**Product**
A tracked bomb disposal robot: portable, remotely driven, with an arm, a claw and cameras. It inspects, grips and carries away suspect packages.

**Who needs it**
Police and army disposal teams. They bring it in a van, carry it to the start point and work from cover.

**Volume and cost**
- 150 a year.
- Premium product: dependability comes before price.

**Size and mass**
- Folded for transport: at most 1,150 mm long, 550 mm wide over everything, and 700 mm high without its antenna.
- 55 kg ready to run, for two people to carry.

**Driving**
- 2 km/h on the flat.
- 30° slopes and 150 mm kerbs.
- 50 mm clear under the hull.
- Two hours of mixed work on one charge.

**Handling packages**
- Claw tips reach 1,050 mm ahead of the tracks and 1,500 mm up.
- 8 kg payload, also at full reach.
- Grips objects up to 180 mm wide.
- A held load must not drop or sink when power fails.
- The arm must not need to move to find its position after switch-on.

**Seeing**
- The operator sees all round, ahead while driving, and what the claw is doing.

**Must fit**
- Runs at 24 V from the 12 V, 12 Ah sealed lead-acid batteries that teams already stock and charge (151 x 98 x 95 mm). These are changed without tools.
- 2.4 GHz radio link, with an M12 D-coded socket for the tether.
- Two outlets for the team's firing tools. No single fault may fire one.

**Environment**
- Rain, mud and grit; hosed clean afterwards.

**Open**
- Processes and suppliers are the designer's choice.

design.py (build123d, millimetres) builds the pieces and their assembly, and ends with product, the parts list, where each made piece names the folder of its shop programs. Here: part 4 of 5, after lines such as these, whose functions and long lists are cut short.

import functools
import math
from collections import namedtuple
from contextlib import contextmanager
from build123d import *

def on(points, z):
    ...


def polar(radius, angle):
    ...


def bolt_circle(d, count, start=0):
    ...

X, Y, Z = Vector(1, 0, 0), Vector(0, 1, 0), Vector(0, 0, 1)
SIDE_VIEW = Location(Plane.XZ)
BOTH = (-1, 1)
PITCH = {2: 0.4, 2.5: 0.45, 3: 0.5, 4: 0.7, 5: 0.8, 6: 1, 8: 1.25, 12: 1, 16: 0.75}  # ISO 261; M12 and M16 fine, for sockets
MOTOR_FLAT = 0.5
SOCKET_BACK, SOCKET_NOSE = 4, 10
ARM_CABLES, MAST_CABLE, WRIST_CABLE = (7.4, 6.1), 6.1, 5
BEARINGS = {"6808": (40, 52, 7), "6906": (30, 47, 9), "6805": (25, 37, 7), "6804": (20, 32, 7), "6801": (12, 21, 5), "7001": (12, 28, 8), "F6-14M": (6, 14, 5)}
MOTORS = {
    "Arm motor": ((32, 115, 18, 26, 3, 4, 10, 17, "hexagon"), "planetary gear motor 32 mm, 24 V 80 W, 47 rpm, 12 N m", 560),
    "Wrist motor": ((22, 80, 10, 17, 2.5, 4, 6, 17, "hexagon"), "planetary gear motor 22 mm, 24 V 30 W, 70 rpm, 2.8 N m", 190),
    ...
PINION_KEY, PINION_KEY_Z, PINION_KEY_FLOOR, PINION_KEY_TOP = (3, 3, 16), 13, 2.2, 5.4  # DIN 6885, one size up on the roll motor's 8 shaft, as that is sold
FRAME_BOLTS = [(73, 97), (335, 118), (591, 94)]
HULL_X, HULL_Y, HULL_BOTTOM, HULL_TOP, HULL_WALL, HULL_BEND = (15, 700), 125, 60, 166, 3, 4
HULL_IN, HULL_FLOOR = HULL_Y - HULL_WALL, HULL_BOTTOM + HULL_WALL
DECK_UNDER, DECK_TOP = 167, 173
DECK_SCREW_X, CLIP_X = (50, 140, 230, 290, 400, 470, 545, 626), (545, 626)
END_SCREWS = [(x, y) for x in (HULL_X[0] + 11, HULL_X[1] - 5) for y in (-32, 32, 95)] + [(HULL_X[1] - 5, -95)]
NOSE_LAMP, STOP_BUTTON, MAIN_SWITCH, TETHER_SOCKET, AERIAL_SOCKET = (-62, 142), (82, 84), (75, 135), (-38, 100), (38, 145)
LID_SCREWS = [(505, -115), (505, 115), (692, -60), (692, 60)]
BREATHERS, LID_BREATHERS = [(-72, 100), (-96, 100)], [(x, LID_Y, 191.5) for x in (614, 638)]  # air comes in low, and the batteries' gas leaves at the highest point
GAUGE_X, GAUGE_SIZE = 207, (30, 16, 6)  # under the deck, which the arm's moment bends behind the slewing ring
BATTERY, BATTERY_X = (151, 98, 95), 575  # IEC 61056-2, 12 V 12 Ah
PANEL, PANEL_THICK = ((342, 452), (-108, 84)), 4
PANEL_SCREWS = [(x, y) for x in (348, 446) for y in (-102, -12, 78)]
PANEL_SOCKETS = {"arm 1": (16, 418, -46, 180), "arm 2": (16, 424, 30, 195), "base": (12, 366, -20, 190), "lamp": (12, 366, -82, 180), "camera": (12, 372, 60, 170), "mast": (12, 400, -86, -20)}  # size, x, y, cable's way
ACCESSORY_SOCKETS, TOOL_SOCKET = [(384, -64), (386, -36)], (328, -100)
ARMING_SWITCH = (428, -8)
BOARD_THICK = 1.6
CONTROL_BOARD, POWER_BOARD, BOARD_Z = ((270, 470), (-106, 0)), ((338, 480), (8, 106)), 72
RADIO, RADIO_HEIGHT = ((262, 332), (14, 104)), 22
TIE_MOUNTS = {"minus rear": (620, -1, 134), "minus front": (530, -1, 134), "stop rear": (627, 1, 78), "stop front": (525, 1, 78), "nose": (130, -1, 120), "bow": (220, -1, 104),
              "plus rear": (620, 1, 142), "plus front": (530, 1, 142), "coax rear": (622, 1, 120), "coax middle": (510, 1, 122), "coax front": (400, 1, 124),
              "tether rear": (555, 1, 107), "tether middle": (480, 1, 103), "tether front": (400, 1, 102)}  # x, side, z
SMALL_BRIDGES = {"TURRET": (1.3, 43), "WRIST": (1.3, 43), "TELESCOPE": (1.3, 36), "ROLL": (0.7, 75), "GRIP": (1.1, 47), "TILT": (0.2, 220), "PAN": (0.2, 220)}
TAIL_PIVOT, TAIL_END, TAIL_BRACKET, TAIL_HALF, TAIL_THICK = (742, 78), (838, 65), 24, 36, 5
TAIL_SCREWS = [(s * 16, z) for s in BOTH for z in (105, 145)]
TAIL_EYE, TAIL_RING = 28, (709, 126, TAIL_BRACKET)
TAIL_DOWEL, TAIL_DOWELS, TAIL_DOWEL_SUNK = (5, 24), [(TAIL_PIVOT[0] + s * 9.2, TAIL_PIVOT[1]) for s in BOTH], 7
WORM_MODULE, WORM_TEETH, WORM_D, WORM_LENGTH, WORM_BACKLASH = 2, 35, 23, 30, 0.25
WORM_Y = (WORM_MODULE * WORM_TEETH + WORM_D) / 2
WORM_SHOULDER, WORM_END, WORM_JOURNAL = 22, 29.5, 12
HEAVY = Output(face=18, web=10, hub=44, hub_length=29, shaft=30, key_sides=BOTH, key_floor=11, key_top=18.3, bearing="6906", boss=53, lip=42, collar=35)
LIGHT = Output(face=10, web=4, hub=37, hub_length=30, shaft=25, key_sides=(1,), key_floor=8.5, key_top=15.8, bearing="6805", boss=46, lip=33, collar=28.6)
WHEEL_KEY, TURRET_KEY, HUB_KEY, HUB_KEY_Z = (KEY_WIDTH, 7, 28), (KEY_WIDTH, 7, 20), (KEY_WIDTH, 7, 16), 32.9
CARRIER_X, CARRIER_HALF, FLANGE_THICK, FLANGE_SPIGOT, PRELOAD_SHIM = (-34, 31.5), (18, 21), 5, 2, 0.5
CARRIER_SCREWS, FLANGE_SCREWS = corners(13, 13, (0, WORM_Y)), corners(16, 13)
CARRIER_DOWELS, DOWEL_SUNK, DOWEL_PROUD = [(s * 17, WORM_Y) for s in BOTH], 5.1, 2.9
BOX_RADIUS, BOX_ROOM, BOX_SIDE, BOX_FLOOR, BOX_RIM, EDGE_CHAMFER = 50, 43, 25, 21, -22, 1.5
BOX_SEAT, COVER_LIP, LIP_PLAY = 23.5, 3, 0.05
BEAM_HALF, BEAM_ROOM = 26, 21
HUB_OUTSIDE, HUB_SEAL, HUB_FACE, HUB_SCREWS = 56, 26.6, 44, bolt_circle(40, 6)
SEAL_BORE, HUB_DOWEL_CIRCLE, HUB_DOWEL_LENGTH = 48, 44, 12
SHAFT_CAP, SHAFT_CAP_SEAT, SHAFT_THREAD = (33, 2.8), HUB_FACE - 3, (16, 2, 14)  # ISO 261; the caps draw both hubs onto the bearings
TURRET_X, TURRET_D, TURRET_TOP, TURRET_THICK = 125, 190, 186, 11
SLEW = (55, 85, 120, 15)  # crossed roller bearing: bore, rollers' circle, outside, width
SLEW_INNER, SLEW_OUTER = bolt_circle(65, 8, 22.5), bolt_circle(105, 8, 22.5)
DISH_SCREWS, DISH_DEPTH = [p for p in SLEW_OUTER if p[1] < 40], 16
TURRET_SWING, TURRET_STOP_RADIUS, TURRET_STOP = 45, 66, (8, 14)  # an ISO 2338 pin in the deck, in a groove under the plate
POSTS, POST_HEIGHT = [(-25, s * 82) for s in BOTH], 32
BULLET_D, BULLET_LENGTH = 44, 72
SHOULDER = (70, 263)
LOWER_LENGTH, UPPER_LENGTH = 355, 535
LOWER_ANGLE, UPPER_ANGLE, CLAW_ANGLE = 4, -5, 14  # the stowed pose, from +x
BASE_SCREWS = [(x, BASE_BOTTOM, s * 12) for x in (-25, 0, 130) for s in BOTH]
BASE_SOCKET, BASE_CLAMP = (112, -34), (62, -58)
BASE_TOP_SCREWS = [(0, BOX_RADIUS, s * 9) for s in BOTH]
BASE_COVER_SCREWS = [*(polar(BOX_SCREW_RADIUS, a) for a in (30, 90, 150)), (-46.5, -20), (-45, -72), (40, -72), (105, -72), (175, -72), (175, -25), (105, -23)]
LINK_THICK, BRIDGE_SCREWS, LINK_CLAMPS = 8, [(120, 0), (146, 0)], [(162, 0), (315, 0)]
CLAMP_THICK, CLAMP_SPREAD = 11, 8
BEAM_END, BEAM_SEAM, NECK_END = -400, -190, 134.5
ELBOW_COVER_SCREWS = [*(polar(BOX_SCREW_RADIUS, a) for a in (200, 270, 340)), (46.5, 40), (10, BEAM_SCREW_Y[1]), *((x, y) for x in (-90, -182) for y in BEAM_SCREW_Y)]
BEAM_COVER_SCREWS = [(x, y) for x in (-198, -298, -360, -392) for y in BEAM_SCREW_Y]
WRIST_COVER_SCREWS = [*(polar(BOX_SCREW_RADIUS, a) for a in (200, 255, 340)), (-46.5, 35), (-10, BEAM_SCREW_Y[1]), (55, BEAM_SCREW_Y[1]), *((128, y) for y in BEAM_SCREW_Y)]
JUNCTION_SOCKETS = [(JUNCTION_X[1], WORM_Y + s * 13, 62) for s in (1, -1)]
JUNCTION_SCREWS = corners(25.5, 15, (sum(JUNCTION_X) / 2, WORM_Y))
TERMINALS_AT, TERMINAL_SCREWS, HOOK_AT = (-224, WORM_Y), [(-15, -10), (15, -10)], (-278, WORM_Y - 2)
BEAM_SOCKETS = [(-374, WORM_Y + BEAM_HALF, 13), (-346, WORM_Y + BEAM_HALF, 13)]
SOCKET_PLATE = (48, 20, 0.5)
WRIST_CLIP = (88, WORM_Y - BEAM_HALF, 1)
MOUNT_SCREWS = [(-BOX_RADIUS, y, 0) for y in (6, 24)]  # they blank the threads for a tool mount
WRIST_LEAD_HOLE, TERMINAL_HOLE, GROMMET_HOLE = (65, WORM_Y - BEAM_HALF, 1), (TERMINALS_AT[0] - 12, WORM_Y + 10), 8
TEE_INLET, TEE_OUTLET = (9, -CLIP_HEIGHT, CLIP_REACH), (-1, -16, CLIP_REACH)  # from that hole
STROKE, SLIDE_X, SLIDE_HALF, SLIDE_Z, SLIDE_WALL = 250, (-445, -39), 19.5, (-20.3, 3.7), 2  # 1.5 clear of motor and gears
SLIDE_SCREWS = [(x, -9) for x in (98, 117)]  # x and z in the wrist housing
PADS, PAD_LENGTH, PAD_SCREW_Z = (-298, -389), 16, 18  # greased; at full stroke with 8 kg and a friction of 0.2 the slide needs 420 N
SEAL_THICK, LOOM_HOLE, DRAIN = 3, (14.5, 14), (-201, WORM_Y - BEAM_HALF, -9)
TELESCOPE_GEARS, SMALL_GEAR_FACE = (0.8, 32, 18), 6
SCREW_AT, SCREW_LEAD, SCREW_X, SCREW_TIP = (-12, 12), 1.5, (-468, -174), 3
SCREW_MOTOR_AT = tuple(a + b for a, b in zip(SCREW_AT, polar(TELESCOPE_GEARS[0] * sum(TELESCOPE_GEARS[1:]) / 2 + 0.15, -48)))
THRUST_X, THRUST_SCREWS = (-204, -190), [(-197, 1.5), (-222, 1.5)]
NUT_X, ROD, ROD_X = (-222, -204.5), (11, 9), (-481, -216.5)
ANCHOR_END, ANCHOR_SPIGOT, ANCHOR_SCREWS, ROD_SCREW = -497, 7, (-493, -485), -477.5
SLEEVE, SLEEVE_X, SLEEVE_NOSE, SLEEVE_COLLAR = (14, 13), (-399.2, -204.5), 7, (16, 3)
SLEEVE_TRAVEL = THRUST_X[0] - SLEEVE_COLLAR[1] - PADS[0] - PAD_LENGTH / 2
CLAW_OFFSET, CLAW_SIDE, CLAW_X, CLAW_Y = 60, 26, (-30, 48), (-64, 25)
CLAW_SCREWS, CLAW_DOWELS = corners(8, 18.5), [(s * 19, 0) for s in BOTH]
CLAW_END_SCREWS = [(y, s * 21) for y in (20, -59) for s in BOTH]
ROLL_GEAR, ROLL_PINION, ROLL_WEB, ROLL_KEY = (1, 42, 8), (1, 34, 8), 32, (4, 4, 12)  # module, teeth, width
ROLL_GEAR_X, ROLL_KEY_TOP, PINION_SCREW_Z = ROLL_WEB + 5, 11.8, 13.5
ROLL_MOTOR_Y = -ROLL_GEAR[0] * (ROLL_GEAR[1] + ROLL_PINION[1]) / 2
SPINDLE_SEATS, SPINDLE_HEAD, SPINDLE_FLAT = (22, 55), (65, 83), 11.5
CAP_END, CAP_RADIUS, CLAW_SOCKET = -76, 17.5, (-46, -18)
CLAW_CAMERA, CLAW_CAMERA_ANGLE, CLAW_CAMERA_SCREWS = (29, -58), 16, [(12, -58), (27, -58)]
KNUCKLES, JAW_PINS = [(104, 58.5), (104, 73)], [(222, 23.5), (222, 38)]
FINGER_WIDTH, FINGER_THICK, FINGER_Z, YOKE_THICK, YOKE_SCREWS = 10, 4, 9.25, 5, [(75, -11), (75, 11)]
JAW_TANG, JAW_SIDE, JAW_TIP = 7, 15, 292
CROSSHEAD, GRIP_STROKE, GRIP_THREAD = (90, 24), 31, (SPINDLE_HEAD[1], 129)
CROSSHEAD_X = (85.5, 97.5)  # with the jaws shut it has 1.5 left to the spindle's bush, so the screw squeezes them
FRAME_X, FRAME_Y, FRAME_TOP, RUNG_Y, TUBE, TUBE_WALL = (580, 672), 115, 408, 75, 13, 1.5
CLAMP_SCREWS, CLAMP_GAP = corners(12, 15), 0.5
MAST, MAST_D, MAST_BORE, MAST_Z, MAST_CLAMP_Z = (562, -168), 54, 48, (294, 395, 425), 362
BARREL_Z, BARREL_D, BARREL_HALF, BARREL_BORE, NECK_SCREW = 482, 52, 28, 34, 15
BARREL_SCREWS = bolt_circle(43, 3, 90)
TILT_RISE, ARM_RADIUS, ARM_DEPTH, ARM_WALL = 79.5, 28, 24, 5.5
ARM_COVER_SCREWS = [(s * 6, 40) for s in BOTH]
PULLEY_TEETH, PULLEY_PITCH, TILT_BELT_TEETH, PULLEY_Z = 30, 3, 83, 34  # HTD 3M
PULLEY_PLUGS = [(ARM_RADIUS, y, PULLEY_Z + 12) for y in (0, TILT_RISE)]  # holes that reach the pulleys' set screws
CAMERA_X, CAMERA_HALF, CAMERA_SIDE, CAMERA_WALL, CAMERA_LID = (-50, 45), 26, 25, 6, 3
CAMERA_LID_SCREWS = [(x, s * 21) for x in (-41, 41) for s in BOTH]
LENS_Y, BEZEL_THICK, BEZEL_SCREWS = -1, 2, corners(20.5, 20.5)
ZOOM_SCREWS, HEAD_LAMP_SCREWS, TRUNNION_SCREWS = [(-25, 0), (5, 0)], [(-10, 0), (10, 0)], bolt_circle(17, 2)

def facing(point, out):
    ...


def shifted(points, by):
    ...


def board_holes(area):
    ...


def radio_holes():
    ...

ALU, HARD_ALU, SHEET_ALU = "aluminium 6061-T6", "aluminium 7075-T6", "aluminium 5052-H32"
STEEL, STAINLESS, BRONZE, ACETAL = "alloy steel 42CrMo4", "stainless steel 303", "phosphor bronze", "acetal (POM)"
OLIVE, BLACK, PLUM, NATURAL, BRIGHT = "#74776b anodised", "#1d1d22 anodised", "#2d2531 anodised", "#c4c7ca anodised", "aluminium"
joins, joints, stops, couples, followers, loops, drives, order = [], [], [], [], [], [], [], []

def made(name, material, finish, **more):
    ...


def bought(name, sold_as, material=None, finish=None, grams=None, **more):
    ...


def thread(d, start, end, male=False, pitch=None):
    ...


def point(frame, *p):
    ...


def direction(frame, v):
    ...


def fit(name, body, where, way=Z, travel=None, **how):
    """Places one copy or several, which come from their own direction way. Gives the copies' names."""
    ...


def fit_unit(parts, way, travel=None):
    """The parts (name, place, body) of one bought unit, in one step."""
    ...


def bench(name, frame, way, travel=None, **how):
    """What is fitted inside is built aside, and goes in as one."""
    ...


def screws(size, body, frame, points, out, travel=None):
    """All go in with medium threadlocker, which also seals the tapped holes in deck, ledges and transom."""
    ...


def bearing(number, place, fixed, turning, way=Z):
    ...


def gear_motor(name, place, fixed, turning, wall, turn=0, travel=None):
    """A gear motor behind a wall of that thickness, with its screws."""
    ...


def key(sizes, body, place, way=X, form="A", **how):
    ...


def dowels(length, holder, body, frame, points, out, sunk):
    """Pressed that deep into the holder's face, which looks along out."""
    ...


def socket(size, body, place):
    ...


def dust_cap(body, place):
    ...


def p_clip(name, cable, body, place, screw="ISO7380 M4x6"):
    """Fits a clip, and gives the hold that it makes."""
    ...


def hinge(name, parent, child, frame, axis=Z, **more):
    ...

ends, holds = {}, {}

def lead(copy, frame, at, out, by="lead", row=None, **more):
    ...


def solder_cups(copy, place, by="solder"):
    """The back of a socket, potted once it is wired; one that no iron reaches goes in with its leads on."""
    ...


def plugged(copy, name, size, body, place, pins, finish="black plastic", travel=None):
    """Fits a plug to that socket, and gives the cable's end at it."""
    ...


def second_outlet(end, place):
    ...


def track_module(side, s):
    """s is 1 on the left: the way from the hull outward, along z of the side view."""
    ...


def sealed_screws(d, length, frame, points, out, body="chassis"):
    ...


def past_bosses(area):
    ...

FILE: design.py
def hull_and_electrics():
    here = Pos()
    tub = fit(made("Hull tub", SHEET_ALU, OLIVE), "chassis", here)
    for name in ("Hull nose", "Hull transom"):
        joins.append([fit(made(name, ALU, OLIVE), "chassis", here), tub, "weld"])  # TIG, in a jig that holds every tapped hole
    for ledge in fit(made("Deck ledge", ALU, OLIVE), "chassis", [Pos(0, s * FRAME_Y, HULL_TOP) for s in BOTH]):
        joins.append([ledge, tub, "weld"])
    for s in BOTH:
        bosses = fit(made("Hull boss", ALU, OLIVE), "chassis", [facing((x, s * HULL_IN, z), s * Y) for x, z in FRAME_BOLTS], -Z, 60)
        joins.extend([boss, tub, "weld"] for boss in bosses)
    for name, (x, s, z) in TIE_MOUNTS.items():
        place = Location(Plane((x, s * HULL_IN, z), X, -s * Y))
        mount = fit(bought("Tie mount", "self-adhesive cable tie mount 19 x 19", "PA6", "white plastic", 1), "chassis", place, travel=60)
        joins.append([mount, tub, "glue"])
        holds[name] = {"tie": mount, "at": point(place, 0, 0, 7), "along": [1, 0, 0]}
    track_module("left", 1)
    track_module("right", -1)
    standoff = bought("Board standoff", "hexagon spacer M3 x 9, tapped through", "brass", "nickel", 1.5, threads=[thread(3, (0, 0, 0), (0, 0, BOARD_Z - HULL_FLOOR))])
    for name, area in (("Control board", CONTROL_BOARD), ("Power board", POWER_BOARD)):  # undone from below, they come out by the battery hatch
        with bench(name.lower(), here, Z, path=past_bosses(area)):
            fit(made(name, "FR4", "green"), "chassis", Pos(0, 0, BOARD_Z))
            fit(standoff, "chassis", [Pos(*p, HULL_FLOOR) for p in board_holes(area)], -Z)
            screws("ISO7380 M3x6", "chassis", here, on(board_holes(area), BOARD_Z + BOARD_THICK), Z)
        sealed_screws(3, 8, here, on(board_holes(area), HULL_BOTTOM), -Z)
    threads = [thread(4, (*p, 0), (*p, 8)) for p in radio_holes()]
    radio = fit(bought("Radio", "radio modem 2.4 GHz with 4-channel video encoder, tether port and two 30 V open-drain outputs that follow the operator's arm switch and fire button and open on loss of link, 12 V 9 W", "aluminium", "aluminium", 230, threads=threads), "chassis", Pos(0, 0, HULL_FLOOR), path=past_bosses(RADIO))
    sealed_screws(4, 10, here, on(radio_holes(), HULL_BOTTOM), -Z)
    top = HULL_FLOOR + RADIO_HEIGHT
    ends["radio data"], ends["radio tether"], ends["radio aerial"] = [lead(radio, here, (x, y, top), Z, by, X) for x, y, by in ((310, 24, "JST XH 10"), (318, 44, "JST PH 4"), (318, 66, "SMA"))]
    rear = lambda p: Location(Plane((HULL_X[1], *p), Y, X))
    units = (("Nose lamp", "LED panel lamp 12 V 2 W, M16, IP67", "chrome", 25, 16, 12, "lead", Location(Plane((HULL_X[0] + 7, *NOSE_LAMP), Y, -X))),
             ("Stop button", "emergency stop button 16 mm, latching, 1 NC, 24 V 3 A", "red plastic", 28, 16, 26, "solder", rear(STOP_BUTTON)),
             ("Main switch", "push-pull circuit breaker switch 30 A 32 V, sealed, M16", "black plastic", 35, 16, 26, "lead", rear(MAIN_SWITCH)),
             ("Aerial socket", "SMA bulkhead adapter 50 ohm, M12, IP67", "nickel", 12, 12, 10, "SMA", rear(AERIAL_SOCKET)))
    for name, sold_as, finish, grams, size, depth, by, place in units:
        unit = fit(bought(name, sold_as, "brass", finish, grams, threads=[thread(size, (0, 0, 0), (0, 0, -10), True)]), "chassis", place)
        ends[name] = lead(unit, place, (0, 0, -depth), -Z, by, X)
    ends["aerial outside"] = lead(unit, place, (0, 0, 4), Z, "SMA", exit=[0, 0, 1])
    ends["tether cups"] = solder_cups(socket(12, "chassis", rear(TETHER_SOCKET)), rear(TETHER_SOCKET), "lead")
    dust_cap("chassis", rear(TETHER_SOCKET))
    breather = bought("Breather", "screw-in battery vent M12 x 1 with ePTFE membrane and O-ring, IP67", "PA6", "black plastic", 1.5, threads=[thread(12, (0, 0, 0), (0, 0, -6), True)])
    fit(breather, "chassis", [rear(p) for p in BREATHERS])
    cradle = fit(made("Battery cradle", "foam", "dark grey foam"), "chassis", Pos(BATTERY_X, 0, HULL_FLOOR))
    joins.append([cradle, tub, "glue"])
    for k, s in enumerate(BOTH, 1):
        place = Pos(BATTERY_X, s * BATTERY[1] / 2, HULL_FLOOR)
        with bench(f"battery {k}", place, Z):
            battery = fit(bought("Battery", "sealed lead-acid battery 12 V 12 Ah", "ABS", "dark grey plastic", 3700), "chassis", place)
            joins.append([fit(bought("Battery strap", "self-adhesive battery lifting strap, 20 wide", "webbing", "black fabric", 5), "chassis", place), battery, "glue"])
        for pole, y in (("-", -28), ("+", 28)):
            ends[f"battery {k}{pole}"] = lead(battery, place, (BATTERY[0] / 2 - 25, y, BATTERY[2] + 4.6), X, "spade 6.3", Y)
    fit(made("Deck gasket", "rubber EPDM", "black rubber"), "chassis", here)
    with bench("deck", here, Z):
        deck = fit(made("Deck", ALU, OLIVE), "chassis", here)
        place, sold_as = Pos(GAUGE_X, 0, DECK_UNDER), "bonded strain sensor, full bridge with amplifier, potted, 5 V, output 0.5 to 4.5 V"
        gauge = fit(bought("Moment gauge", sold_as, "aluminium", "black paint", 6), "chassis", place, -Z)
        joins.append([gauge, deck, "glue"])
        ends["Moment gauge"] = lead(gauge, place, (GAUGE_SIZE[0] / 2, 0, -GAUGE_SIZE[2] / 2), X, row=Y)
        fit(made("Tool socket", ALU, BLACK), "chassis", Pos(*TOOL_SOCKET, DECK_TOP))
        screws("ISO7380 M5x10", "chassis", here, on([TOOL_SOCKET], DECK_TOP + 4), Z)
        fit(made("Panel gasket", "rubber EPDM", "black rubber"), "chassis", Pos(0, 0, DECK_TOP))
        panel = Pos(0, 0, DECK_TOP + 1)
        fit(made("Connector panel", ALU, BRIGHT), "chassis", panel)
        sealed_screws(4, 12, panel, on(PANEL_SCREWS, PANEL_THICK), Z)
        for k, p in enumerate(ACCESSORY_SOCKETS, 1):
            place = panel * Pos(*p, PANEL_THICK)
            ends[f"accessory {k} cups"] = solder_cups(socket(12, "chassis", place), place)
            dust_cap("chassis", place)
        place, sold_as = panel * Pos(*ARMING_SWITCH, PANEL_THICK), "key switch 1 NO, 24 V 2 A, M12, IP67, with red 24 V ring lamp, key free only when off"
        switch = fit(bought("Arming switch", sold_as, "brass", "nickel", 14, threads=[thread(12, (0, 0, 0), (0, 0, -PANEL_THICK), True)]), "chassis", place)
        ends["Arming switch"] = lead(switch, place, (0, 0, -18), -Z, "solder", X)
        for (name, (size, x, y, way)), pins in zip(PANEL_SOCKETS.items(), (12, 12, 8, 4, 4, 12)):
            place = panel * Pos(x, y, PANEL_THICK) * Rot(0, 0, way)
            inlet = socket(size, "chassis", place)
            ends[f"deck {name} cups"] = solder_cups(inlet, place)
            ends[f"deck {name} plug"] = plugged(inlet, "Large plug" if size == 16 else "Small plug", size, "chassis", place, pins)
        turret(deck)
    screws("ISO10642 M4x16", "chassis", here, [(x, s * FRAME_Y, DECK_TOP) for x in DECK_SCREW_X for s in BOTH if x not in CLIP_X or s > 0], Z)
    fit(bought("Countersunk screw M4x16", "ISO10642 M4x16"), "chassis", [Pos(*p, DECK_TOP) for p in END_SCREWS])
    for k, x in enumerate(CLIP_X):
        holds[f"deck {k}"] = p_clip("Cable clip", MAST_CABLE, "chassis", Pos(x, -FRAME_Y, DECK_TOP) * Rot(0, 0, -90), "ISO7380 M4x16")
    fit(made("Lid gasket", "foam", "black foam"), "chassis", Pos(0, 0, DECK_TOP))  # closed cell, soft enough for thumb screws
    with bench("battery lid", here, Z):
        lid = fit(made("Battery lid", ALU, OLIVE), "chassis", here)
        fit(breather, "chassis", [facing(p, Y) for p in LID_BREATHERS])
        pads = fit(made("Battery pad", "foam", "dark grey foam"), "chassis", [Pos(BATTERY_X, s * BATTERY[1] / 2 + k * 28, DECK_TOP + 1) for s in BOTH for k in BOTH], -Z)
        joins.extend([copy, lid, "glue"] for copy in pads)
    thumb = bought("Thumb screw", "knurled thumb screw M5 x 14, high", "stainless steel", "dark grey steel", 24, threads=[thread(5, (0, 0, 0), (0, 0, -14), True)])
    fit(thumb, "chassis", [Pos(*p, DECK_TOP + 9) for p in LID_SCREWS])


def tail():
    with bench("tail bracket", SIDE_VIEW, X):
        bracket = fit(made("Tail bracket", ALU, OLIVE), "chassis", SIDE_VIEW)
        fit(bought("Tail ring", "pull ring 26 on an M5 stud", "stainless steel", "stainless steel", 9, threads=[thread(5, (0, 0, 0), (0, 0, -8), True)]), "chassis", SIDE_VIEW * Pos(*TAIL_RING))
    screws("ISO4762 M5x20", "chassis", Pos(), [(HULL_X[1] + 11, *p) for p in TAIL_SCREWS], X)
    pin = bought("Tail wheel pin", "shoulder screw 8 x 10, M6 x 11", "stainless steel", "stainless steel", 8, threads=[thread(6, (0, 0, 0), (0, 0, -11), True)])
    side = lambda p, s, z: SIDE_VIEW * facing((*p, s * z), s * Z)
    for s in BOTH:
        fit(made("Tail spacer", ALU, NATURAL), "chassis", side(TAIL_PIVOT, s, TAIL_BRACKET), travel=40)
    with bench("tail", SIDE_VIEW, X):
        fit(made("Tail axle", HARD_ALU, BLACK), "chassis", SIDE_VIEW * Pos(*TAIL_END))
        for s, wheel in zip(BOTH, ("right tail wheel", "left tail wheel")):
            outside = side(TAIL_END, s, TAIL_HALF + TAIL_THICK)
            fit(made("Tail arm", ALU, BLACK), "chassis", SIDE_VIEW * Pos(0, 0, s * (TAIL_HALF + TAIL_THICK / 2)), s * Z)
            fit(made("Tail wheel", ACETAL, "black plastic"), wheel, outside * Pos(0, 0, 0.2))
            fit(pin, "chassis", outside)
            hinge(wheel, "chassis", wheel, outside * Pos(0, 0, 5))
    for s in BOTH:
        pins = fit(bought("Tail dowel", "ISO2338 {}x{}".format(*TAIL_DOWEL), finish="stainless steel"), "chassis", [side(p, s, TAIL_BRACKET - TAIL_DOWEL_SUNK) for p in TAIL_DOWELS], travel=60)
        joins.extend([copy, bracket, "press"] for copy in pins)
        screws("ISO4762 M8x30", "chassis", SIDE_VIEW, on([TAIL_PIVOT], s * (TAIL_HALF + TAIL_THICK)), s * Z, 60)


TURRET = Pos(TURRET_X, 0, TURRET_TOP)
BASE = SIDE_VIEW * Pos(*SHOULDER)
LOWER = BASE * Rot(0, 0, LOWER_ANGLE)
UPPER = LOWER * Pos(LOWER_LENGTH, 0) * Rot(0, 0, UPPER_ANGLE - LOWER_ANGLE)
WRIST = UPPER * Pos(-UPPER_LENGTH, 0)
ALONG_X = Rot(0, 90, 0)


def limited(motor, rated):
    """A drive's rating, and its peak at the bridge's current limit."""
    amps, kilohms = SMALL_BRIDGES[motor]
    return {"rated": rated, "peak": float(f"{rated * 64 / kilohms / amps:.3g}")}


def worm_drive(joint, frame, housing, output, size, turn, sense, sides=BOTH):
    """Worm, bearings and motor in their carrier, and the wheel in mesh; turn is the wheel's angle in the frame."""
    body = joint + " worm"
    axis = frame * Pos(0, WORM_Y) * ALONG_X
    spin = 180 + WORM_TEETH * turn
    large = size is HEAVY
    motor, rated, speed = ("Arm motor", 189, 8) if large else ("Wrist motor", 44, 12)  # motor x 35 x 0.45
    carrier = fit(made("Worm carrier", ALU, BRIGHT), housing, frame)
    for s in sides:
        dowels(8, carrier, housing, frame, on(CARRIER_DOWELS, s * CARRIER_HALF[1]), s * Z, DOWEL_SUNK)
    with bench(body, axis, Z):
        worm = fit(made("Worm" if large else "Light worm", STEEL, "polished steel"), body, axis * Rot(0, 0, spin))
        for z, way in ((-WORM_SHOULDER - 8, -Z), (WORM_SHOULDER, Z)):
            joins.append([bearing("7001", axis * Pos(0, 0, z), housing, body, way)[1], worm, "press"])
    fit(made("Preload shim", "stainless steel 304", "stainless steel"), housing, axis * Pos(0, 0, CARRIER_X[1]))
    face = axis * Pos(0, 0, CARRIER_X[1] + PRELOAD_SHIM + FLANGE_THICK) * Rot(180, 0, 0)
    with bench(joint + " motor", axis, Z):
        fit(made("Large motor flange" if large else "Small motor flange", HARD_ALU, BRIGHT), housing, face)
        unit = gear_motor(motor, face, housing, body, FLANGE_THICK - (not large), -spin)
    screws("ISO10642 M4x12", housing, face, on(FLANGE_SCREWS, 0), -Z)
    sold_as = f"throated worm wheel, module {WORM_MODULE}, {WORM_TEETH} teeth, {size.face} wide, CuAl10Ni, for a single-start worm {WORM_D}, bored {size.shaft} and keyed"
    wheel = fit(bought("Worm wheel" if large else "Light worm wheel", sold_as, "bronze", "bronze", 435 if large else 265), output, frame * Rot(0, 0, turn), Vector(polar(1, -90 - turn)))
    hinge(body, housing, body, axis)
    couples.append({"follows": body, "drive": joint, "ratio": sense * WORM_TEETH, "between": [worm, wheel]})
    drives.append({"joint": joint, "by": unit, **({"rated": rated, "peak": round(1.3 * rated)} if large else limited(joint.upper(), rated)), "speed": speed})
    ends[joint] = lead(unit[0], face, (0, 0, -MOTORS[motor][0][1]), -Z, row=X)


def fill_housing(joint, housing, frame, gears, fixed, output, size, turn, sense):
    """Bearing and gear set, into the open right side of a housing."""
    joins.append([bearing(size.bearing, frame * Pos(0, 0, BOX_SEAT - BEARINGS[size.bearing][2]), fixed, output, -Z)[0], housing, "press"])
    if size is LIGHT:
        fit(bought("Shaft shim", "spacer ring 25 x 29 x 1.5", "steel", "steel", 2), output, frame * Pos(0, 0, size.hub_length / 2), -Z)
    with bench(joint + " gears", frame, -Z):
        worm_drive(joint, gears, fixed, output, size, turn, sense)
        if size is HEAVY:
            with bench(joint + " shaft", frame, -Z):
                d, pitch, length = SHAFT_THREAD
                threads = [thread(d, (0, 0, s * SHAFT_CAP_SEAT), (0, 0, s * (SHAFT_CAP_SEAT - length - 2 * pitch)), False, pitch) for s in BOTH]
                fit(made("Joint shaft", STEEL, "ground steel", threads=threads), output, gears * Rot(0, 0, turn))
                for angle in (turn, turn + 180):
                    key(WHEEL_KEY, output, gears * Rot(0, 0, angle) * Pos(size.key_floor, 0), form="B")
    holes = [(frame.inverse() * gears * Pos(*p)).position + BOX_SIDE * Z for p in CARRIER_SCREWS]
    screws("ISO10642 M4x10", fixed, frame, holes, Z)


def close_housing(name, frame, fixed, output, holes, carrier, size):
    """The cover goes on with flange sealant."""
    with bench(name.lower(), frame, -Z):
        cover = fit(made(name, ALU, OLIVE), fixed, frame)
        joins.append([bearing(size.bearing, frame * Pos(0, 0, -BOX_SEAT), fixed, output)[0], cover, "press"])
    if size is HEAVY:
        screws("ISO10642 M4x10", fixed, frame, [(x, carrier * y, -BOX_SIDE) for x, y in CARRIER_SCREWS], -Z)
    screws("ISO10642 M2x8", fixed, frame, on(holes, -BOX_SIDE), -Z)


def hub_seal(body, place):
    fit(bought("Hub seal", f"ORING {SEAL_BORE}x2"), body, place * Pos(0, 0, (BOX_SIDE + HUB_SEAL) / 2))


def link_hubs(shaft):
    d, pitch, length = SHAFT_THREAD
    for place in (shaft, shaft * Rot(180, 0, 0)):
        key(HUB_KEY, "lower link", [place * Rot(0, 0, angle) * Pos(HEAVY.key_floor, 0, HUB_KEY_Z) for angle in (0, 180)], Z, "B")
        hub_seal("lower link", place)
        hub = fit(made("Link hub", ALU, NATURAL), "lower link", place)
        fit(made("Shaft cap", STAINLESS, "stainless steel", threads=[thread(d, (0, 0, -3), (0, 0, -length), True, pitch)]), "lower link", place * Pos(0, 0, SHAFT_CAP_SEAT))  # 25 N m, with threadlocker
        dowels(HUB_DOWEL_LENGTH, hub, "lower link", place, on(bolt_circle(HUB_DOWEL_CIRCLE, 2, 60), HUB_FACE), Z, HUB_DOWEL_LENGTH / 2)


def cable_clamp(name, body, place, screw):
    """Two halves round both arm cables."""
    middle = place * Pos(0, 0, CLAMP_THICK)
    half = made("Cable clamp", "PA12", "black plastic")
    fit(half, body, middle * Rot(0, 180, 0), -Z)
    top = fit(half, body, middle)
    screws(screw, body, middle, [(0, 0, CLAMP_THICK)], Z)
    for k, s in enumerate((1, -1), 1):
        holds[f"{name} {k}"] = {"by": top, "at": point(middle, 0, s * CLAMP_SPREAD, 0), "along": direction(middle, X)}


def turret(deck):
    """Built on the deck, before that goes on the hull."""
    ring = Pos(TURRET_X, 0, DECK_UNDER - SLEW[3])
    pin = fit(bought("Turret stop pin", "ISO2338 {}x{}".format(*TURRET_STOP)), "chassis", Pos(TURRET_X, TURRET_STOP_RADIUS, DECK_UNDER))
    joins.append([pin, deck, "press"])
    fit(bought("Turret seal", "ORING 90x2.5"), "turret", Pos(TURRET_X, 0, DECK_TOP + 1))
    with bench("arm", TURRET, Z):
        housing = fit(made("Shoulder housing", ALU, OLIVE), "turret", BASE)
        gears = BASE * Rot(180, 0, 0)
        fill_housing("shoulder", housing, BASE, gears, "turret", "lower link", HEAVY, 90 - LOWER_ANGLE, -1)
        place = BASE * Pos(*BASE_SOCKET, BOX_SIDE)
        inlet = socket(12, "turret", place)
        ends["base cups"], ends["shoulder"]["by"] = solder_cups(inlet, place, "lead"), "solder"
        close_housing("Shoulder cover", BASE, "turret", "lower link", BASE_COVER_SCREWS, -1, HEAVY)
        screws("ISO7380 M5x6", "turret", BASE, BASE_TOP_SCREWS, Y)
        link_hubs(gears * Rot(0, 0, 90 - LOWER_ANGLE))
        ends["base plug"] = plugged(inlet, "Small plug", 12, "turret", place, 8)
        cable_clamp("base", "turret", BASE * Pos(*BASE_CLAMP, BOX_SIDE) * Rot(0, 0, 180), "ISO7380 M4x30")
        arm()
        plate = fit(made("Turret plate", ALU, BLACK), "turret", TURRET, -Z)
        screws("ISO10642 M6x20", "turret", BASE * Pos(0, -TURRET_THICK), BASE_SCREWS, -Y)
        units = (("Drive lamp", "LED spot lamp 12 V 5 W, IP67", 140), ("Drive camera", "colour drive camera 12 V 2 W, IP67", 160))
        for p, (name, sold_as, grams) in zip(POSTS, units):
            foot, tail = TURRET * Pos(*p, POST_HEIGHT), Vector(BULLET_LENGTH - 32, 0, BULLET_D / 2 + 1)
            fit(made("Lamp post", ALU, BLACK), "turret", TURRET * Pos(*p), math.copysign(1, p[1]) * Y)
            threads = [thread(6, (0, 0, 0), (0, 0, 9)), thread(12, tail + 3.5 * X, tail + SOCKET_NOSE * X, True)]
            unit = fit(bought(name, sold_as, "aluminium", "#33363d paint", grams, threads=threads), "turret", foot, math.copysign(1, p[1]) * Y)
            screws("ISO10642 M6x50", "turret", TURRET, on([p], -TURRET_THICK), -Z)
            ends[name] = plugged(unit, "Straight yellow plug", 12, "turret", foot * facing(tail, X), 4, "#f2c218 plastic")
    sold_as = "bolted crossed roller bearing 55 x 120 x 15, through holes, static 29.5 kN"
    fit_unit([(bought("Slewing outer ring", sold_as, "bearing steel", "ground steel", 620), ring, "chassis"), (bought("Slewing inner ring", sold_as, "bearing steel", "ground steel", 380), ring, "turret")], -Z)
    fit(made("Turret shaft", STEEL, "ground steel"), "turret", ring, -Z)
    screws("ISO4762 M5x30", "turret", ring, on(SLEW_INNER, -5), -Z)
    gears = ring * Pos(0, 0, -DISH_DEPTH - CARRIER_HALF[1])
    key(TURRET_KEY, "turret", gears * Pos(LIGHT.key_floor, 0))
    with bench("turret gears", ring, -Z):
        worm_drive("turret", gears, "chassis", "turret", LIGHT, 0, 1, sides=(1,))
        fit(made("Turret dish", ALU, BRIGHT), "chassis", ring)
        screws("ISO10642 M4x10", "chassis", ring, on(CARRIER_SCREWS, 4 - DISH_DEPTH), Z)
    screws("ISO4762 M5x35", "chassis", ring, on(DISH_SCREWS, 1.5 - DISH_DEPTH), -Z)
    fit(bought("Shaft end washer", "plain washer 8.4 x 32 x 3", "steel", "zinc steel", 17), "turret", gears * Pos(0, 0, -LIGHT.hub_length / 2 - 3), -Z)
    screws("ISO4762 M8x16", "turret", gears, [(0, 0, -LIGHT.hub_length / 2 - 3)], -Z)
    hinge("turret", "chassis", "turret", ring, range=[-TURRET_SWING, TURRET_SWING])
    stops.extend({"joint": "turret", "at": s * TURRET_SWING, "between": [plate, pin]} for s in BOTH)


def rubber_wall(name, holder, body, place, way):
    wall = fit(made(name, "rubber NBR", "black rubber"), body, place * Location(Plane.YZ), way)
    joins.append([wall, holder, "glue"])
    return wall


def telescope_drive(beam):
    middle = UPPER * Pos(0, WORM_Y)
    screw_axis, motor_axis = middle * Pos(0, *SCREW_AT) * ALONG_X, middle * Pos(0, *SCREW_MOTOR_AT) * ALONG_X
    mesh = math.degrees(math.atan2(SCREW_AT[0] - SCREW_MOTOR_AT[0], SCREW_MOTOR_AT[1] - SCREW_AT[1]))
    screw_place = screw_axis * Rot(0, 0, mesh + 180 / TELESCOPE_GEARS[2])
    with bench("telescope drive", UPPER, -Z):
        mount = fit(made("Thrust block", HARD_ALU, BRIGHT), "upper link", middle)
        depth = BEARINGS["F6-14M"][2]
        joins.append([fit(bought("Screw bush", "plain bush 6 x 8 x 4", "sintered bronze", "bronze", 0.6), "upper link", screw_axis * Pos(0, 0, THRUST_X[0] + depth)), mount, "press"])
        for x, s in zip(THRUST_X, BOTH):
            bearing("F6-14M", screw_axis * facing((0, 0, x - s * depth), s * Z), "upper link", "lead screw")
        unit = gear_motor("Telescope motor", motor_axis * Pos(0, 0, THRUST_X[1] - 4) * Rot(0, 0, 90), "upper link", "telescope motor", 4, mesh + 90)
        place = middle * Pos(THRUST_X[1] - 4 - SEAL_THICK, 0)
        holds["bulkhead"] = {"by": rubber_wall("Beam bulkhead", mount, "upper link", place, -Z), "at": point(place, SEAL_THICK / 2, *LOOM_HOLE), "along": direction(place, X)}
        threads = [thread(8, (0, 0, SCREW_X[0]), (0, 0, THRUST_X[0]), True, SCREW_LEAD), thread(3, (0, 0, SCREW_X[0]), (0, 0, SCREW_X[0] + 9))]
        screw = fit(bought("Lead screw", "lead screw Tr8x1.5 x 294, ends machined", "stainless steel", "steel", 88, threads=threads), "lead screw", screw_place, -Z)
        fit(bought("Screw shim", "shim ring 6 x 8 x 0.5", "steel", "steel", 0.1), "lead screw", screw_axis * Pos(0, 0, THRUST_X[1]))
        pinion = set_gear("Telescope pinion", "lead screw", screw_place * Pos(0, 0, THRUST_X[1] + 0.5), 6, 9)
        fit(bought("Screw clip", "DIN6799 5", flexible=True), "lead screw", screw_place * Pos(0, 0, -177.5), X)
        gear = set_gear("Telescope gear", "telescope motor", motor_axis * Pos(0, 0, THRUST_X[1] + 0.5) * Rot(0, 0, mesh + 180), 6, 9)
        with bench("push rod", middle, -X):
            threads = [thread(8, (0, 0, ROD_X[1]), (0, 0, NUT_X[1]), False, SCREW_LEAD)]
            nut = fit(made("Slide nut", BRONZE, "bronze", threads=threads), "slide", screw_axis)
            joins.append([fit(made("Push rod", "stainless steel 304", "stainless steel"), "slide", screw_axis, -Z), nut, "solder"])  # silver solder
        fit(made("Screw tip", BRONZE, "bronze"), "lead screw", screw_place * Pos(0, 0, SCREW_X[0] - SCREW_TIP), -Z)
        screws("ISO7380 M3x10", "lead screw", screw_place, [(0, 0, SCREW_X[0] - SCREW_TIP)], -Z)
        with bench("cover sleeve", middle, -X):
            tube = fit(made("Cover sleeve", "stainless steel 304", "stainless steel"), "cover sleeve", screw_axis)
            nose = fit(made("Sleeve nose", BRONZE, "bronze"), "cover sleeve", screw_axis * Pos(0, 0, SLEEVE_X[0]), -Z)
            collar = fit(made("Sleeve collar", BRONZE, "bronze"), "cover sleeve", screw_axis * Pos(0, 0, THRUST_X[0] - SLEEVE_COLLAR[1]))
            joins.extend([copy, tube, "solder"] for copy in (nose, collar))
    screws("ISO10642 M4x10", "upper link", middle, on(THRUST_SCREWS, BOX_SIDE), Z)
    for s, way in ((1, -Z), (-1, X)):
        pads = fit(made("Slide pad", BRONZE, "bronze"), "upper link", [middle * Pos(x, s * BEAM_ROOM) * Rot(0, 0, 90 - 90 * s) for x in PADS], way)
        screws("ISO10642 M3x8", "upper link", middle, [(x, s * BEAM_HALF, PAD_SCREW_Z) for x in PADS], s * Y)
    wiper = rubber_wall("Slide wiper", beam, "upper link", middle * Pos(BEAM_END, 0), -Z)
    joints.append({"name": "cover sleeve", "type": "slide", "on": "upper link", "moves": "cover sleeve", "at": point(screw_axis, 0, 0, BEAM_END), "axis": direction(UPPER, -X), "range": [0, SLEEVE_TRAVEL], "holds_by": [wiper, tube]})
    stops.extend([{"joint": "cover sleeve", "at": 0, "between": [collar, mount]}, {"joint": "cover sleeve", "at": SLEEVE_TRAVEL, "between": [collar, pads[0]]}])
    followers.append({"joint": "cover sleeve", "between": [nose, nut, "Wrist bulkhead-1"], "pushed": True})
    joints.append({"name": "telescope", "type": "slide", "on": "upper link", "moves": "slide", "at": point(middle, PADS[1], 0, 0), "axis": direction(UPPER, -X), "range": [0, STROKE]})
    hinge("lead screw", "upper link", "lead screw", screw_axis * Pos(0, 0, THRUST_X[0]))
    hinge("telescope motor", "upper link", "telescope motor", motor_axis * Pos(0, 0, THRUST_X[1]))
    couples.append({"follows": "lead screw", "drive": "telescope", "ratio": 360 / SCREW_LEAD, "between": [screw, nut]})
    couples.append({"follows": "telescope motor", "drive": "lead screw", "ratio": -TELESCOPE_GEARS[2] / TELESCOPE_GEARS[1], "between": [gear, pinion]})
    drives.append({"joint": "telescope", "by": unit, **limited("TELESCOPE", 505), "speed": 11})  # 0.51 N m on the screw, at a friction of 0.2
    ends["telescope"] = lead(unit[0], motor_axis, (0, 0, THRUST_X[1] - 4 - MOTORS["Telescope motor"][0][1]), -Z, row=Y)


def set_gear(name, body, place, bore, z, screw="ISO4026 M3x4", way=Z):
    """A gear, with its set screw on the shaft's flat."""
    gear = fit(made(name, "steel C45", "blackened steel"), body, place, way)
    screws(screw, body, place, [(bore / 2 - MOTOR_FLAT + float(screw.split("x")[1]), 0, z)], X)
    return gear


def upper_link():
    """Junction block and covers go on with flange sealant, which also fills the covers' lapped seam."""
    middle = UPPER * Pos(0, WORM_Y)
    beam = fit(made("Upper beam", ALU, OLIVE), "upper link", UPPER)
    grommet = bought("Beam grommet", f"rubber sleeve grommet for an {GROMMET_HOLE} hole", "rubber", "black rubber", 0.3)
    joins.append([fit(grommet, "upper link", UPPER * facing((*TERMINAL_HOLE, BOX_FLOOR), -Z)), beam, "press"])
    spots, inlets = [UPPER * Pos(*p) * ALONG_X for p in JUNCTION_SOCKETS], []
    with bench("junction block", UPPER, Z):
        fit(made("Junction block", ALU, BLACK), "upper link", UPPER)
        for k, place in enumerate(spots, 1):
            with bench(f"arm {k} socket", place, Z):  # its wires are soldered first, and turn freely with it
                inlets.append(socket(16, "upper link", place))
            ends[f"arm {k} cups"] = solder_cups(inlets[-1], place)
    screws("ISO10642 M3x10", "upper link", UPPER, on(JUNCTION_SCREWS, BOX_FLOOR), -Z)
    fit(made("Cable hook", ACETAL, "black plastic"), "upper link", UPPER * Pos(*HOOK_AT, BOX_SIDE))
    screws("ISO7380 M4x12", "upper link", UPPER, on([HOOK_AT], BOX_FLOOR), -Z)
    fit(made("Socket plate", "stainless steel 304", "stainless steel"), "upper link", UPPER * Location(Plane(sum(map(Vector, BEAM_SOCKETS), Vector()) / 2, X, Y)))
    outlet, spare = [UPPER * Location(Plane(p, -X, Y)) * Pos(0, 0, SOCKET_PLATE[2]) for p in BEAM_SOCKETS]
    inlet = socket(12, "upper link", outlet)
    ends["beam cups"] = solder_cups(inlet, outlet)
    with bench("spare socket", spare, Z):
        ends["spare cups"] = solder_cups(socket(12, "upper link", spare), spare)
        dust_cap("upper link", spare)
    gears, turn = UPPER * Rot(0, 180, 0), 90 + UPPER_ANGLE - LOWER_ANGLE
    fill_housing("elbow", beam, UPPER, gears, "upper link", "lower link", HEAVY, turn, -1)
    telescope_drive(beam)
    place, sold_as = UPPER * Pos(*TERMINALS_AT, BOX_SIDE), "spring terminal strip, 4 poles, 5 A"
    with bench("terminals", place, Z):
        levers = bought("Terminal levers", sold_as, "PA6", "#e0302c plastic", 5)
        strip = fit_unit([(bought("Terminal strip", sold_as, "PA6", "black plastic", 14), place, "upper link"), (levers, place, "upper link")], Z)[0]
    screws("ISO7380 M3x6", "upper link", place, on(TERMINAL_SCREWS, 3), Z)
    ends["terminals"] = lead(strip, UPPER, (*TERMINAL_HOLE, BOX_SIDE), -Z, "solder", Y, pitch=1.3)
    ends["beam plug"] = plugged(inlet, "Yellow plug", 12, "upper link", outlet, 12, "#f2c218 plastic")
    for k, (inlet, place) in enumerate(zip(inlets, spots), 1):
        ends[f"arm {k} plug"] = plugged(inlet, "Straight plug", 16, "upper link", place, 12)
    with bench("wrist", UPPER, -X, 800):
        wrist()
    screws("ISO10642 M3x20", "slide", middle, [(ROD_SCREW, SCREW_AT[0], BOX_SIDE)], Z)
    with bench("claw", WRIST, Z):
        claw()
    screws("ISO4762 M5x50", "claw body", CLAW, on(CLAW_SCREWS, CLAW_SIDE - 10), Z)
    close_housing("Elbow cover", UPPER, "upper link", "lower link", ELBOW_COVER_SCREWS, 1, HEAVY)
    fit(made("Beam cover", ALU, OLIVE), "upper link", UPPER, -Z)
    screws("ISO10642 M2x8", "upper link", UPPER, on(BEAM_COVER_SCREWS, -BOX_SIDE), -Z)
    link_hubs(gears * Rot(0, 0, turn))


def wrist():
    turn = CLAW_ANGLE - UPPER_ANGLE
    shaft = WRIST * Rot(0, 0, turn)
    housing = fit(made("Wrist housing", ALU, OLIVE), "slide", WRIST)
    fit(made("Rod anchor", ALU, BRIGHT), "slide", UPPER * Pos(0, WORM_Y), -Z)
    screws("ISO10642 M3x10", "slide", UPPER, [(x, WORM_Y + SCREW_AT[0], BOX_SIDE) for x in ANCHOR_SCREWS], Z)
    fill_housing("wrist", housing, WRIST, WRIST, "slide", "claw body", LIGHT, turn, 1)
    place = WRIST * Pos(*WRIST_LEAD_HOLE)
    tee = fit(bought("Cable tee", "moulded cable branch with sealing spigot, IP67", "rubber", "black rubber", 5), "slide", place, -Y)
    joins.append([tee, housing, "press"])
    ends["tee inlet"], ends["tee outlet"] = lead(tee, place, TEE_INLET, X, "mould"), lead(tee, place, TEE_OUTLET, -Y, "mould")
    ends["tee spigot"] = lead(tee, place, (0, BEAM_HALF - BEAM_ROOM, 0), Y, row=X, pitch=0.9)
    with bench("slide", WRIST, X):
        slide = fit(made("Slide", "stainless steel 304", "stainless steel"), "slide", UPPER * Pos(0, WORM_Y))
        nut = bought("Weld nut", "hexagon weld nut DIN 929 M5", "stainless steel 304", "stainless steel", 1.7, threads=[thread(5, (0, 0, 0), (0, 0, 4))])
        for s in BOTH:
            nuts = fit(nut, "slide", [WRIST * facing((x, WORM_Y + s * (SLIDE_HALF - SLIDE_WALL), z), -s * Y) for x, z in SLIDE_SCREWS], path=[direction(WRIST, 60 * Z)])
            joins.extend([copy, slide, "weld"] for copy in nuts)
    for s in BOTH:
        screws("ISO10642 M5x14", "slide", WRIST, [(x, WORM_Y + s * BEAM_HALF, z) for x, z in SLIDE_SCREWS], s * Y)
    rubber_wall("Wrist bulkhead", housing, "slide", WRIST * Pos(NECK_END - SEAL_THICK, WORM_Y), Z)
    screws("ISO7380 M5x6", "slide", WRIST, MOUNT_SCREWS, -X)
    holds["neck"] = p_clip("Wrist clip", WRIST_CABLE, "slide", WRIST * Location(Plane(WRIST_CLIP, Z, -Y)))
    hub_seal("claw body", shaft)
    flange = fit(made("Wrist shaft", HARD_ALU, BLACK), "claw body", shaft)
    dowels(HUB_DOWEL_LENGTH, flange, "claw body", shaft, on(CLAW_DOWELS, CLAW_OFFSET - CLAW_SIDE), Z, HUB_DOWEL_LENGTH / 2)
    key(WHEEL_KEY, "claw body", shaft * Pos(LIGHT.key_floor, 0), -Z)
    fit(bought("Wrist circlip", "external circlip DIN 471 25 x 1.2", "spring steel", "blackened steel", 2, flexible=True), "claw body", shaft * Pos(0, 0, -LIGHT.hub_length / 2 - 1.25), -Z)
    close_housing("Wrist cover", WRIST, "slide", "claw body", WRIST_COVER_SCREWS, 1, LIGHT)
    hinge("wrist", "slide", "claw body", WRIST, range=[0, 230])


def arm():
    with bench("upper link", UPPER, Y):
        upper_link()
    plate = made("Link plate", ALU, OLIVE)
    fit(made("Link bridge", ALU, OLIVE), "lower link", LOWER, -Z)
    for s in BOTH:
        fit(plate, "lower link", LOWER * Rot(90 - 90 * s, 0, 0) * Pos(0, 0, HUB_FACE + LINK_THICK / 2))
        face = s * (HUB_FACE + LINK_THICK)
        screws("ISO7380 M5x18", "lower link", LOWER, on(HUB_SCREWS + shifted(HUB_SCREWS, (LOWER_LENGTH, 0)), face), s * Z)
        screws("ISO4017 M6x20", "lower link", LOWER, on(BRIDGE_SCREWS, face), s * Z)
    for name, p in zip(("link", "elbow"), LINK_CLAMPS):
        cable_clamp(name, "lower link", LOWER * Pos(*p, HUB_FACE + LINK_THICK), "ISO7380 M4x30")
    hinge("shoulder", "turret", "lower link", BASE, range=[0, 180], after={"elbow": 100})
    hinge("elbow", "lower link", "upper link", UPPER, -Z, range=[0, 170], after={"shoulder": 90})


CLAW = WRIST * Rot(0, 0, CLAW_ANGLE - UPPER_ANGLE) * Pos(0, 0, CLAW_OFFSET)

def fingers():
    """Two parallelograms, swung by the crosshead's pins in the slots of the inner links."""
    yoke, link = made("Yoke plate", HARD_ALU, BLACK), made("Finger link", HARD_ALU, BLACK)
    crank = made("Finger crank", "wear steel 450 HB", "blackened steel")
    sides = (("upper", CLAW, 1), ("lower", CLAW * Rot(180, 0, 0), -1))
    plates = [fit(yoke, "hand", CLAW * Pos(0, 0, -SPINDLE_FLAT - YOKE_THICK / 2))]
    pins = fit(bought("Knuckle pin", "ISO2338 5x32"), "hand", [CLAW * Pos(x, s * y, -16) for x, y in KNUCKLES for s in BOTH])
    for z in BOTH:
        for name, frame, s in sides:
            fit(crank, f"{name} crank", frame * Pos(*KNUCKLES[0], s * z * FINGER_Z), s * Z)
            fit(link, f"{name} finger link", frame * Pos(*KNUCKLES[1], s * z * FINGER_Z), s * Z)
        if z < 0:
            fit(made("Finger spacer", ACETAL, "black plastic"), "hand", [CLAW * Pos(x, s * y, -JAW_TANG) for x, y in KNUCKLES for s in BOTH])
            with bench("crosshead", CLAW, Z):
                threads = [thread(8, (CROSSHEAD_X[0], 0, 0), (CROSSHEAD_X[1], 0, 0))]
                nut = fit(made("Crosshead", BRONZE, "dark bronze", threads=threads), "crosshead", CLAW)
                for pin in fit(bought("Crosshead pin", "ISO2338 4x22"), "crosshead", [CLAW * Pos(CROSSHEAD[0], s * CROSSHEAD[1], -11) for s in BOTH]):
                    joins.append([pin, nut, "press"])
    plates.append(fit(yoke, "hand", CLAW * Pos(0, 0, SPINDLE_FLAT + YOKE_THICK / 2)))
    joins.extend([pin, plate, "press"] for pin in pins for plate in plates)
    pivot = bought("Jaw pivot", "shoulder screw 5 x 4.5, M4", "stainless steel", "steel", 2.5, threads=[thread(4, (0, 0, 0), (0, 0, -6), True)])
    for name, frame, s in sides:
        with bench(f"{name} jaw", frame, X):
            jaw = fit(made("Jaw", HARD_ALU, "#8f9088 anodised"), f"{name} jaw", frame)
            joins.append([fit(made("Jaw lining", "rubber NR", "#55565a rubber"), f"{name} jaw", frame, -Y), jaw, "glue"])
        for z in BOTH:
            fit(pivot, f"{name} jaw", [frame * facing(p, z * Z) for p in on(JAW_PINS, z * JAW_TANG)])
        hinge(f"{name} crank", "hand", f"{name} crank", frame * Pos(*KNUCKLES[0]))
        hinge(f"{name} finger link", "hand", f"{name} finger link", frame * Pos(*KNUCKLES[1]))
        hinge(f"{name} jaw", f"{name} crank", f"{name} jaw", frame * Pos(*JAW_PINS[0]))
        loops.append({"between": [f"{name} finger link", f"{name} jaw"], "at": point(frame, *JAW_PINS[1], 0), "axis": direction(frame, Z)})
        slot = direction(frame, (Vector(CROSSHEAD) - Vector(KNUCKLES[0])).normalized())
        loops.append({"between": [f"{name} crank", "crosshead"], "type": "slot", "at": point(frame, *CROSSHEAD, 0), "axis": direction(frame, Z), "along": slot})
    return nut


def claw():
    """Front and motor cap go on with flange sealant."""
    axis, motor_axis = CLAW * ALONG_X, CLAW * Pos(0, ROLL_MOTOR_Y) * ALONG_X
    fit(made("Claw body", ALU, BLACK), "claw body", CLAW)
    grip = gear_motor("Grip motor", axis, "claw body", "grip screw", 4)
    roll = gear_motor("Roll motor", motor_axis * Pos(0, 0, ROLL_WEB), "claw body", "roll motor", 4, -90)
    shaft = motor_axis * Rot(0, 0, -90)
    key(PINION_KEY, "roll motor", shaft * Pos(PINION_KEY_FLOOR, 0, ROLL_WEB + PINION_KEY_Z), path=[direction(shaft, 4 * X), direction(shaft, 60 * Z)])
    pinion = fit(made("Roll pinion", "steel C45", "blackened steel"), "roll motor", shaft * Pos(0, 0, ROLL_GEAR_X))
    screws("ISO4026 M3x4", "roll motor", shaft, [(PINION_KEY_FLOOR + PINION_KEY[1] + 4, 0, ROLL_GEAR_X + PINION_SCREW_Z)], X)
    fit(bought("Thrust washer", "thrust washer 10 x 28 x 1", "sintered bronze", "bronze", 4), "claw body", axis * Pos(0, 0, 4))  # takes the grip screw's thrust when the jaws open
    with bench("roll spindle", axis, Z):
        spindle = fit(made("Roll spindle", HARD_ALU, BLACK), "hand", axis)
        bush = bought("Flanged bush", "flanged plain bush 8 x 10 x 5.5", "sintered bronze", "bronze", 2)
        joins.append([fit(bush, "hand", axis * Pos(0, 0, 18), -Z), spindle, "press"])
        joins.append([fit(bush, "hand", axis * Pos(0, 0, SPINDLE_HEAD[1]) * Rot(180, 0, 0), -Z), spindle, "press"])
        fit(made("Claw front", ALU, BLACK), "claw body", CLAW, -X)
        joins.append([bearing("6804", axis * Pos(0, 0, SPINDLE_SEATS[1]), "claw body", "hand", -Z)[1], spindle, "press"])
        key(ROLL_KEY, "hand", axis * Pos(7.5, 0, 42))
        gear = fit(made("Roll gear", "steel C45", "blackened steel"), "hand", axis, -Z)
        joins.append([bearing("6804", axis * Pos(0, 0, SPINDLE_SEATS[0]), "claw body", "hand", -Z)[1], spindle, "press"])
        fit(bought("Spindle circlip", "external circlip DIN 471 20 x 1.2", "spring steel", "blackened steel", 1.5, flexible=True), "hand", axis * Pos(0, 0, SPINDLE_SEATS[0] - 1.25), -Z)
        threads = [thread(8, (0, 0, GRIP_THREAD[0]), (0, 0, GRIP_THREAD[1]), True)]
        screw = fit(made("Grip screw", STEEL, "nickel", threads=threads), "grip screw", axis, -Z)  # it holds the crosshead square when the load lies on one jaw
    screws("ISO10642 M3x16", "claw body", CLAW, [(CLAW_X[1] + 9, *p) for p in CLAW_END_SCREWS], X)
    with bench("fingers", CLAW, X):
        nut = fingers()
    for s in BOTH:
        screws("ISO7380 M5x12", "hand", CLAW, on(YOKE_SCREWS, s * (SPINDLE_FLAT + YOKE_THICK)), s * Z)
    place = CLAW * Pos(*CLAW_SOCKET, CAP_RADIUS) * Rot(0, 0, -90)
    with bench("motor cap", CLAW, -X):
        fit(made("Motor cap", ALU, BLACK), "claw body", CLAW)
        inlet = socket(12, "claw body", place)
    screws("ISO10642 M3x10", "claw body", CLAW, [(CLAW_X[0] - 4, *p) for p in CLAW_END_SCREWS], -X)
    threads = [thread(4, (*p, CLAW_SIDE), (*p, CLAW_SIDE + 8)) for p in CLAW_CAMERA_SCREWS]
    camera = fit(bought("Claw camera", "colour camera 12 V 2 W with two LEDs, IP67", "aluminium", "#8f9088 paint", 110, threads=threads), "claw body", CLAW)
    screws("ISO4762 M4x50", "claw body", CLAW, on(CLAW_CAMERA_SCREWS, 8 - CLAW_SIDE), -Z)
    ends["claw cups"] = solder_cups(inlet, place)
    ends["claw plug"] = plugged(inlet, "Twin plug", 12, "claw body", place, 12)
    ends["claw branch"] = second_outlet(ends["claw plug"], place)
    ends["claw camera"] = lead(camera, CLAW * Pos(*CLAW_CAMERA) * Rot(0, 0, CLAW_CAMERA_ANGLE), (-24, 0, CLAW_SIDE + 16), -X)
    ends["grip"] = lead(grip[0], axis, (0, 0, -MOTORS["Grip motor"][0][1]), -Z, row=X)
    ends["roll"] = lead(roll[0], motor_axis, (0, 0, ROLL_WEB - MOTORS["Roll motor"][0][1]), -Z, row=X)
    hinge("claw roll", "claw body", "hand", axis * Pos(0, 0, SPINDLE_SEATS[1]), after={"wrist": 160})
    hinge("roll motor", "claw body", "roll motor", motor_axis * Pos(0, 0, ROLL_WEB))
    hinge("grip screw", "hand", "grip screw", axis * Pos(0, 0, SPINDLE_SEATS[1]))
    joints.append({"name": "grip", "type": "slide", "on": "hand", "moves": "crosshead", "at": point(CLAW, CROSSHEAD[0], 0, 0), "axis": direction(CLAW, X), "range": [0, GRIP_STROKE], "after": {"wrist": 160}})
    couples.append({"follows": "roll motor", "drive": "claw roll", "ratio": -ROLL_GEAR[1] / ROLL_PINION[1], "between": [pinion, gear]})
    couples.append({"follows": "grip screw", "drive": "grip", "ratio": -360 / PITCH[8], "between": [screw, nut]})
    drives.append({"joint": "claw roll", "by": roll, **limited("ROLL", 9.4), "speed": 48})
    drives.append({"joint": "grip", "by": grip, **limited("GRIP", 620), "speed": 4.2, "with": "claw roll"})  # 105 N on each jaw, 130 N at the driver's limit


PAN = Pos(*MAST)
BARREL = PAN * Pos(0, 0, BARREL_Z) * SIDE_VIEW
CAMERA = BARREL * Pos(0, TILT_RISE)


def clamp_cap(place, saddle, tube):
    cap = fit(made("Clamp cap", ALU, BLACK), "chassis", place, travel=100)
    screws("ISO4762 M4x20", "chassis", place, on(CLAMP_SCREWS, 11), Z, 100)
    joins.extend([[cap, tube, "clamp"], [saddle, tube, "clamp"]])


def tilt_unit():
    fit(made("Head barrel", ALU, BLACK), "head", BARREL)
    motor = gear_motor("Tilt motor", BARREL * Pos(0, 0, BARREL_HALF - 4), "head", "tilt motor", 4)
    ends["tilt"] = lead(motor[0], BARREL, (0, -4, BARREL_HALF - 4 - MOTORS["Tilt motor"][0][1]), -Z, row=X)
    bush = bought("Flanged bush", "flanged plain bush 8 x 10 x 5.5", "sintered bronze", "bronze", 2)
    arm = fit(made("Belt arm", ALU, BLACK), "head", BARREL)
    screws("ISO10642 M3x12", "head", BARREL, on(BARREL_SCREWS, BARREL_HALF + ARM_WALL), Z)
    joins.append([fit(bush, "head", CAMERA * Pos(0, 0, BARREL_HALF), -Z), arm, "press"])
    with bench("camera", CAMERA, -Z):
        housing = fit(made("Camera housing", ALU, BLACK), "camera", CAMERA)
        joins.append([fit(bought("Camera window", "coated glass window 39.6 x 39.6 x 2", "glass", "clear", 8), "camera", CAMERA, -X), housing, "glue"])
        front = CAMERA * Location(Plane((CAMERA_X[0], LENS_Y, 0), Z, -X))
        fit(made("Window bezel", ALU, BLACK), "camera", front)
        screws("ISO10642 M2x6", "camera", front, on(BEZEL_SCREWS, BEZEL_THICK), Z)
        threads = [thread(3, (x, 4 - CAMERA_HALF, z), (x, 10 - CAMERA_HALF, z)) for x, z in ZOOM_SCREWS]
        zoom = fit(bought("Zoom camera", "zoom block camera 10x, 12 V 3 W", "aluminium", "black paint", 120, threads=threads), "camera", CAMERA, Y)
        screws("ISO10642 M3x8", "camera", CAMERA, [(x, -CAMERA_HALF, z) for x, z in ZOOM_SCREWS], -Y)
        place = CAMERA * Location(Plane((CAMERA_X[1], 10, 0), -Z, X))
        inlet = socket(12, "camera", place)
        lid = CAMERA * Location(Plane((0, CAMERA_HALF - CAMERA_LID, 0), X, Y))
        fit(made("Camera gasket", "rubber EPDM", "black rubber"), "camera", lid * Pos(0, 0, -1))
        with bench("camera lid", lid, Z):
            fit(made("Camera lid", ALU, BLACK), "camera", lid)
            foot, sold_as = lid * Pos(0, 0, CAMERA_LID), "twin LED lamp 12 V 6 W, IP67"
            case = bought("Head lamp", sold_as, "aluminium", "#1d1d22 paint", 110, threads=[thread(3, (*p, 0), (*p, 7)) for p in HEAD_LAMP_SCREWS])
            lens = bought("Head lamp lens", sold_as, "PC", "chrome", 2)
            lamp = fit_unit([(case, foot, "camera"), *((lens, foot * facing((-19, s * 14, 20), -X), "camera") for s in BOTH)], Z)[0]
            sealed_screws(3, 10, lid, on(HEAD_LAMP_SCREWS, 0), -Z, "camera")
        screws("ISO7380 M3x10", "camera", lid, on(CAMERA_LID_SCREWS, CAMERA_LID), Z)
        fit(made("Tilt trunnion", STAINLESS, "stainless steel"), "camera", CAMERA)
        screws("ISO10642 M2.5x6", "camera", CAMERA, on(TRUNNION_SCREWS, BARREL_HALF - 1.05), Z)
        ends["camera plug"] = plugged(inlet, "Yellow twin plug", 12, "camera", place, 8, "#f2c218 plastic")
        ends["lamp branch"] = second_outlet(ends["camera plug"], place)
    ends["camera cups"], ends["zoom"] = solder_cups(inlet, place), lead(zoom, CAMERA, (16, -10, 0), X, "JST PH 4", Z)
    ends["head lamp"] = lead(lamp, foot, (22, 10, 20), X)
    with bench("idle arm", CAMERA, -Z):
        arm = fit(made("Idle arm", ALU, BLACK), "head", BARREL * Pos(0, 0, -BARREL_HALF))
        screws("ISO7380 M3x6", "head", BARREL, on(ARM_COVER_SCREWS, -BARREL_HALF - 6), -Z)
        joins.append([fit(bush, "head", CAMERA * Pos(0, 0, -BARREL_HALF) * Rot(180, 0, 0), -Z), arm, "press"])
        fit(bought("Tilt washer", "acetal washer 8.1 x 15 x 1.9", "acetal (POM)", "white plastic", 0.4), "camera", CAMERA * Pos(0, 0, -CAMERA_SIDE - 1.9))
    pivot = bought("Tilt pivot", "shoulder screw 8 x 10, M6", "stainless steel", "blackened steel", 7, threads=[thread(6, (0, 0, 0), (0, 0, -6), True)])
    fit(pivot, "camera", CAMERA * facing((0, 0, -CAMERA_SIDE), -Z))
    pulleys, shafts = [], (("Motor pulley", 6, "tilt motor", BARREL), ("Camera pulley", 8, "camera", CAMERA))
    with bench("tilt belt drive", BARREL, Z):  # the belt goes on together with both flanged pulleys
        for name, bore, body, frame in shafts:
            place = frame * Pos(0, 0, PULLEY_Z)
            pulleys.append(fit(bought(name, f"timing pulley HTD 3M, 30 teeth, bore {bore}", "aluminium", "aluminium", 18, threads=[thread(3, (9, 0, 12), (bore / 2, 0, 12))]), body, place))
        belt = fit(bought("Tilt belt", "timing belt HTD 3M 249, 6 wide", "rubber", "black rubber", 4), "head", BARREL * Pos(0, 0, PULLEY_Z), in_place="wound")
    for _, bore, body, frame in shafts:
        screws("ISO4026 M3x4", body, frame, [(bore / 2 - MOTOR_FLAT + 4, 0, PULLEY_Z + 12)], X)
    screws("ISO4026 M4x5", "head", BARREL, PULLEY_PLUGS, X)
    fit(made("Belt cover", ALU, BLACK), "head", BARREL * Pos(0, 0, BARREL_HALF + ARM_DEPTH))
    screws("ISO7380 M3x8", "head", BARREL, on(ARM_COVER_SCREWS, BARREL_HALF + ARM_DEPTH + 3), Z)
    hinge("camera tilt", "head", "camera", CAMERA, -Z, range=[-45, 70])
    hinge("tilt motor", "head", "tilt motor", BARREL, -Z)
    couples.append({"follows": "tilt motor", "drive": "camera tilt", "between": pulleys, "belt": belt})
    drives.append({"joint": "camera tilt", "by": motor, **limited("TILT", 1.1), "speed": 30})
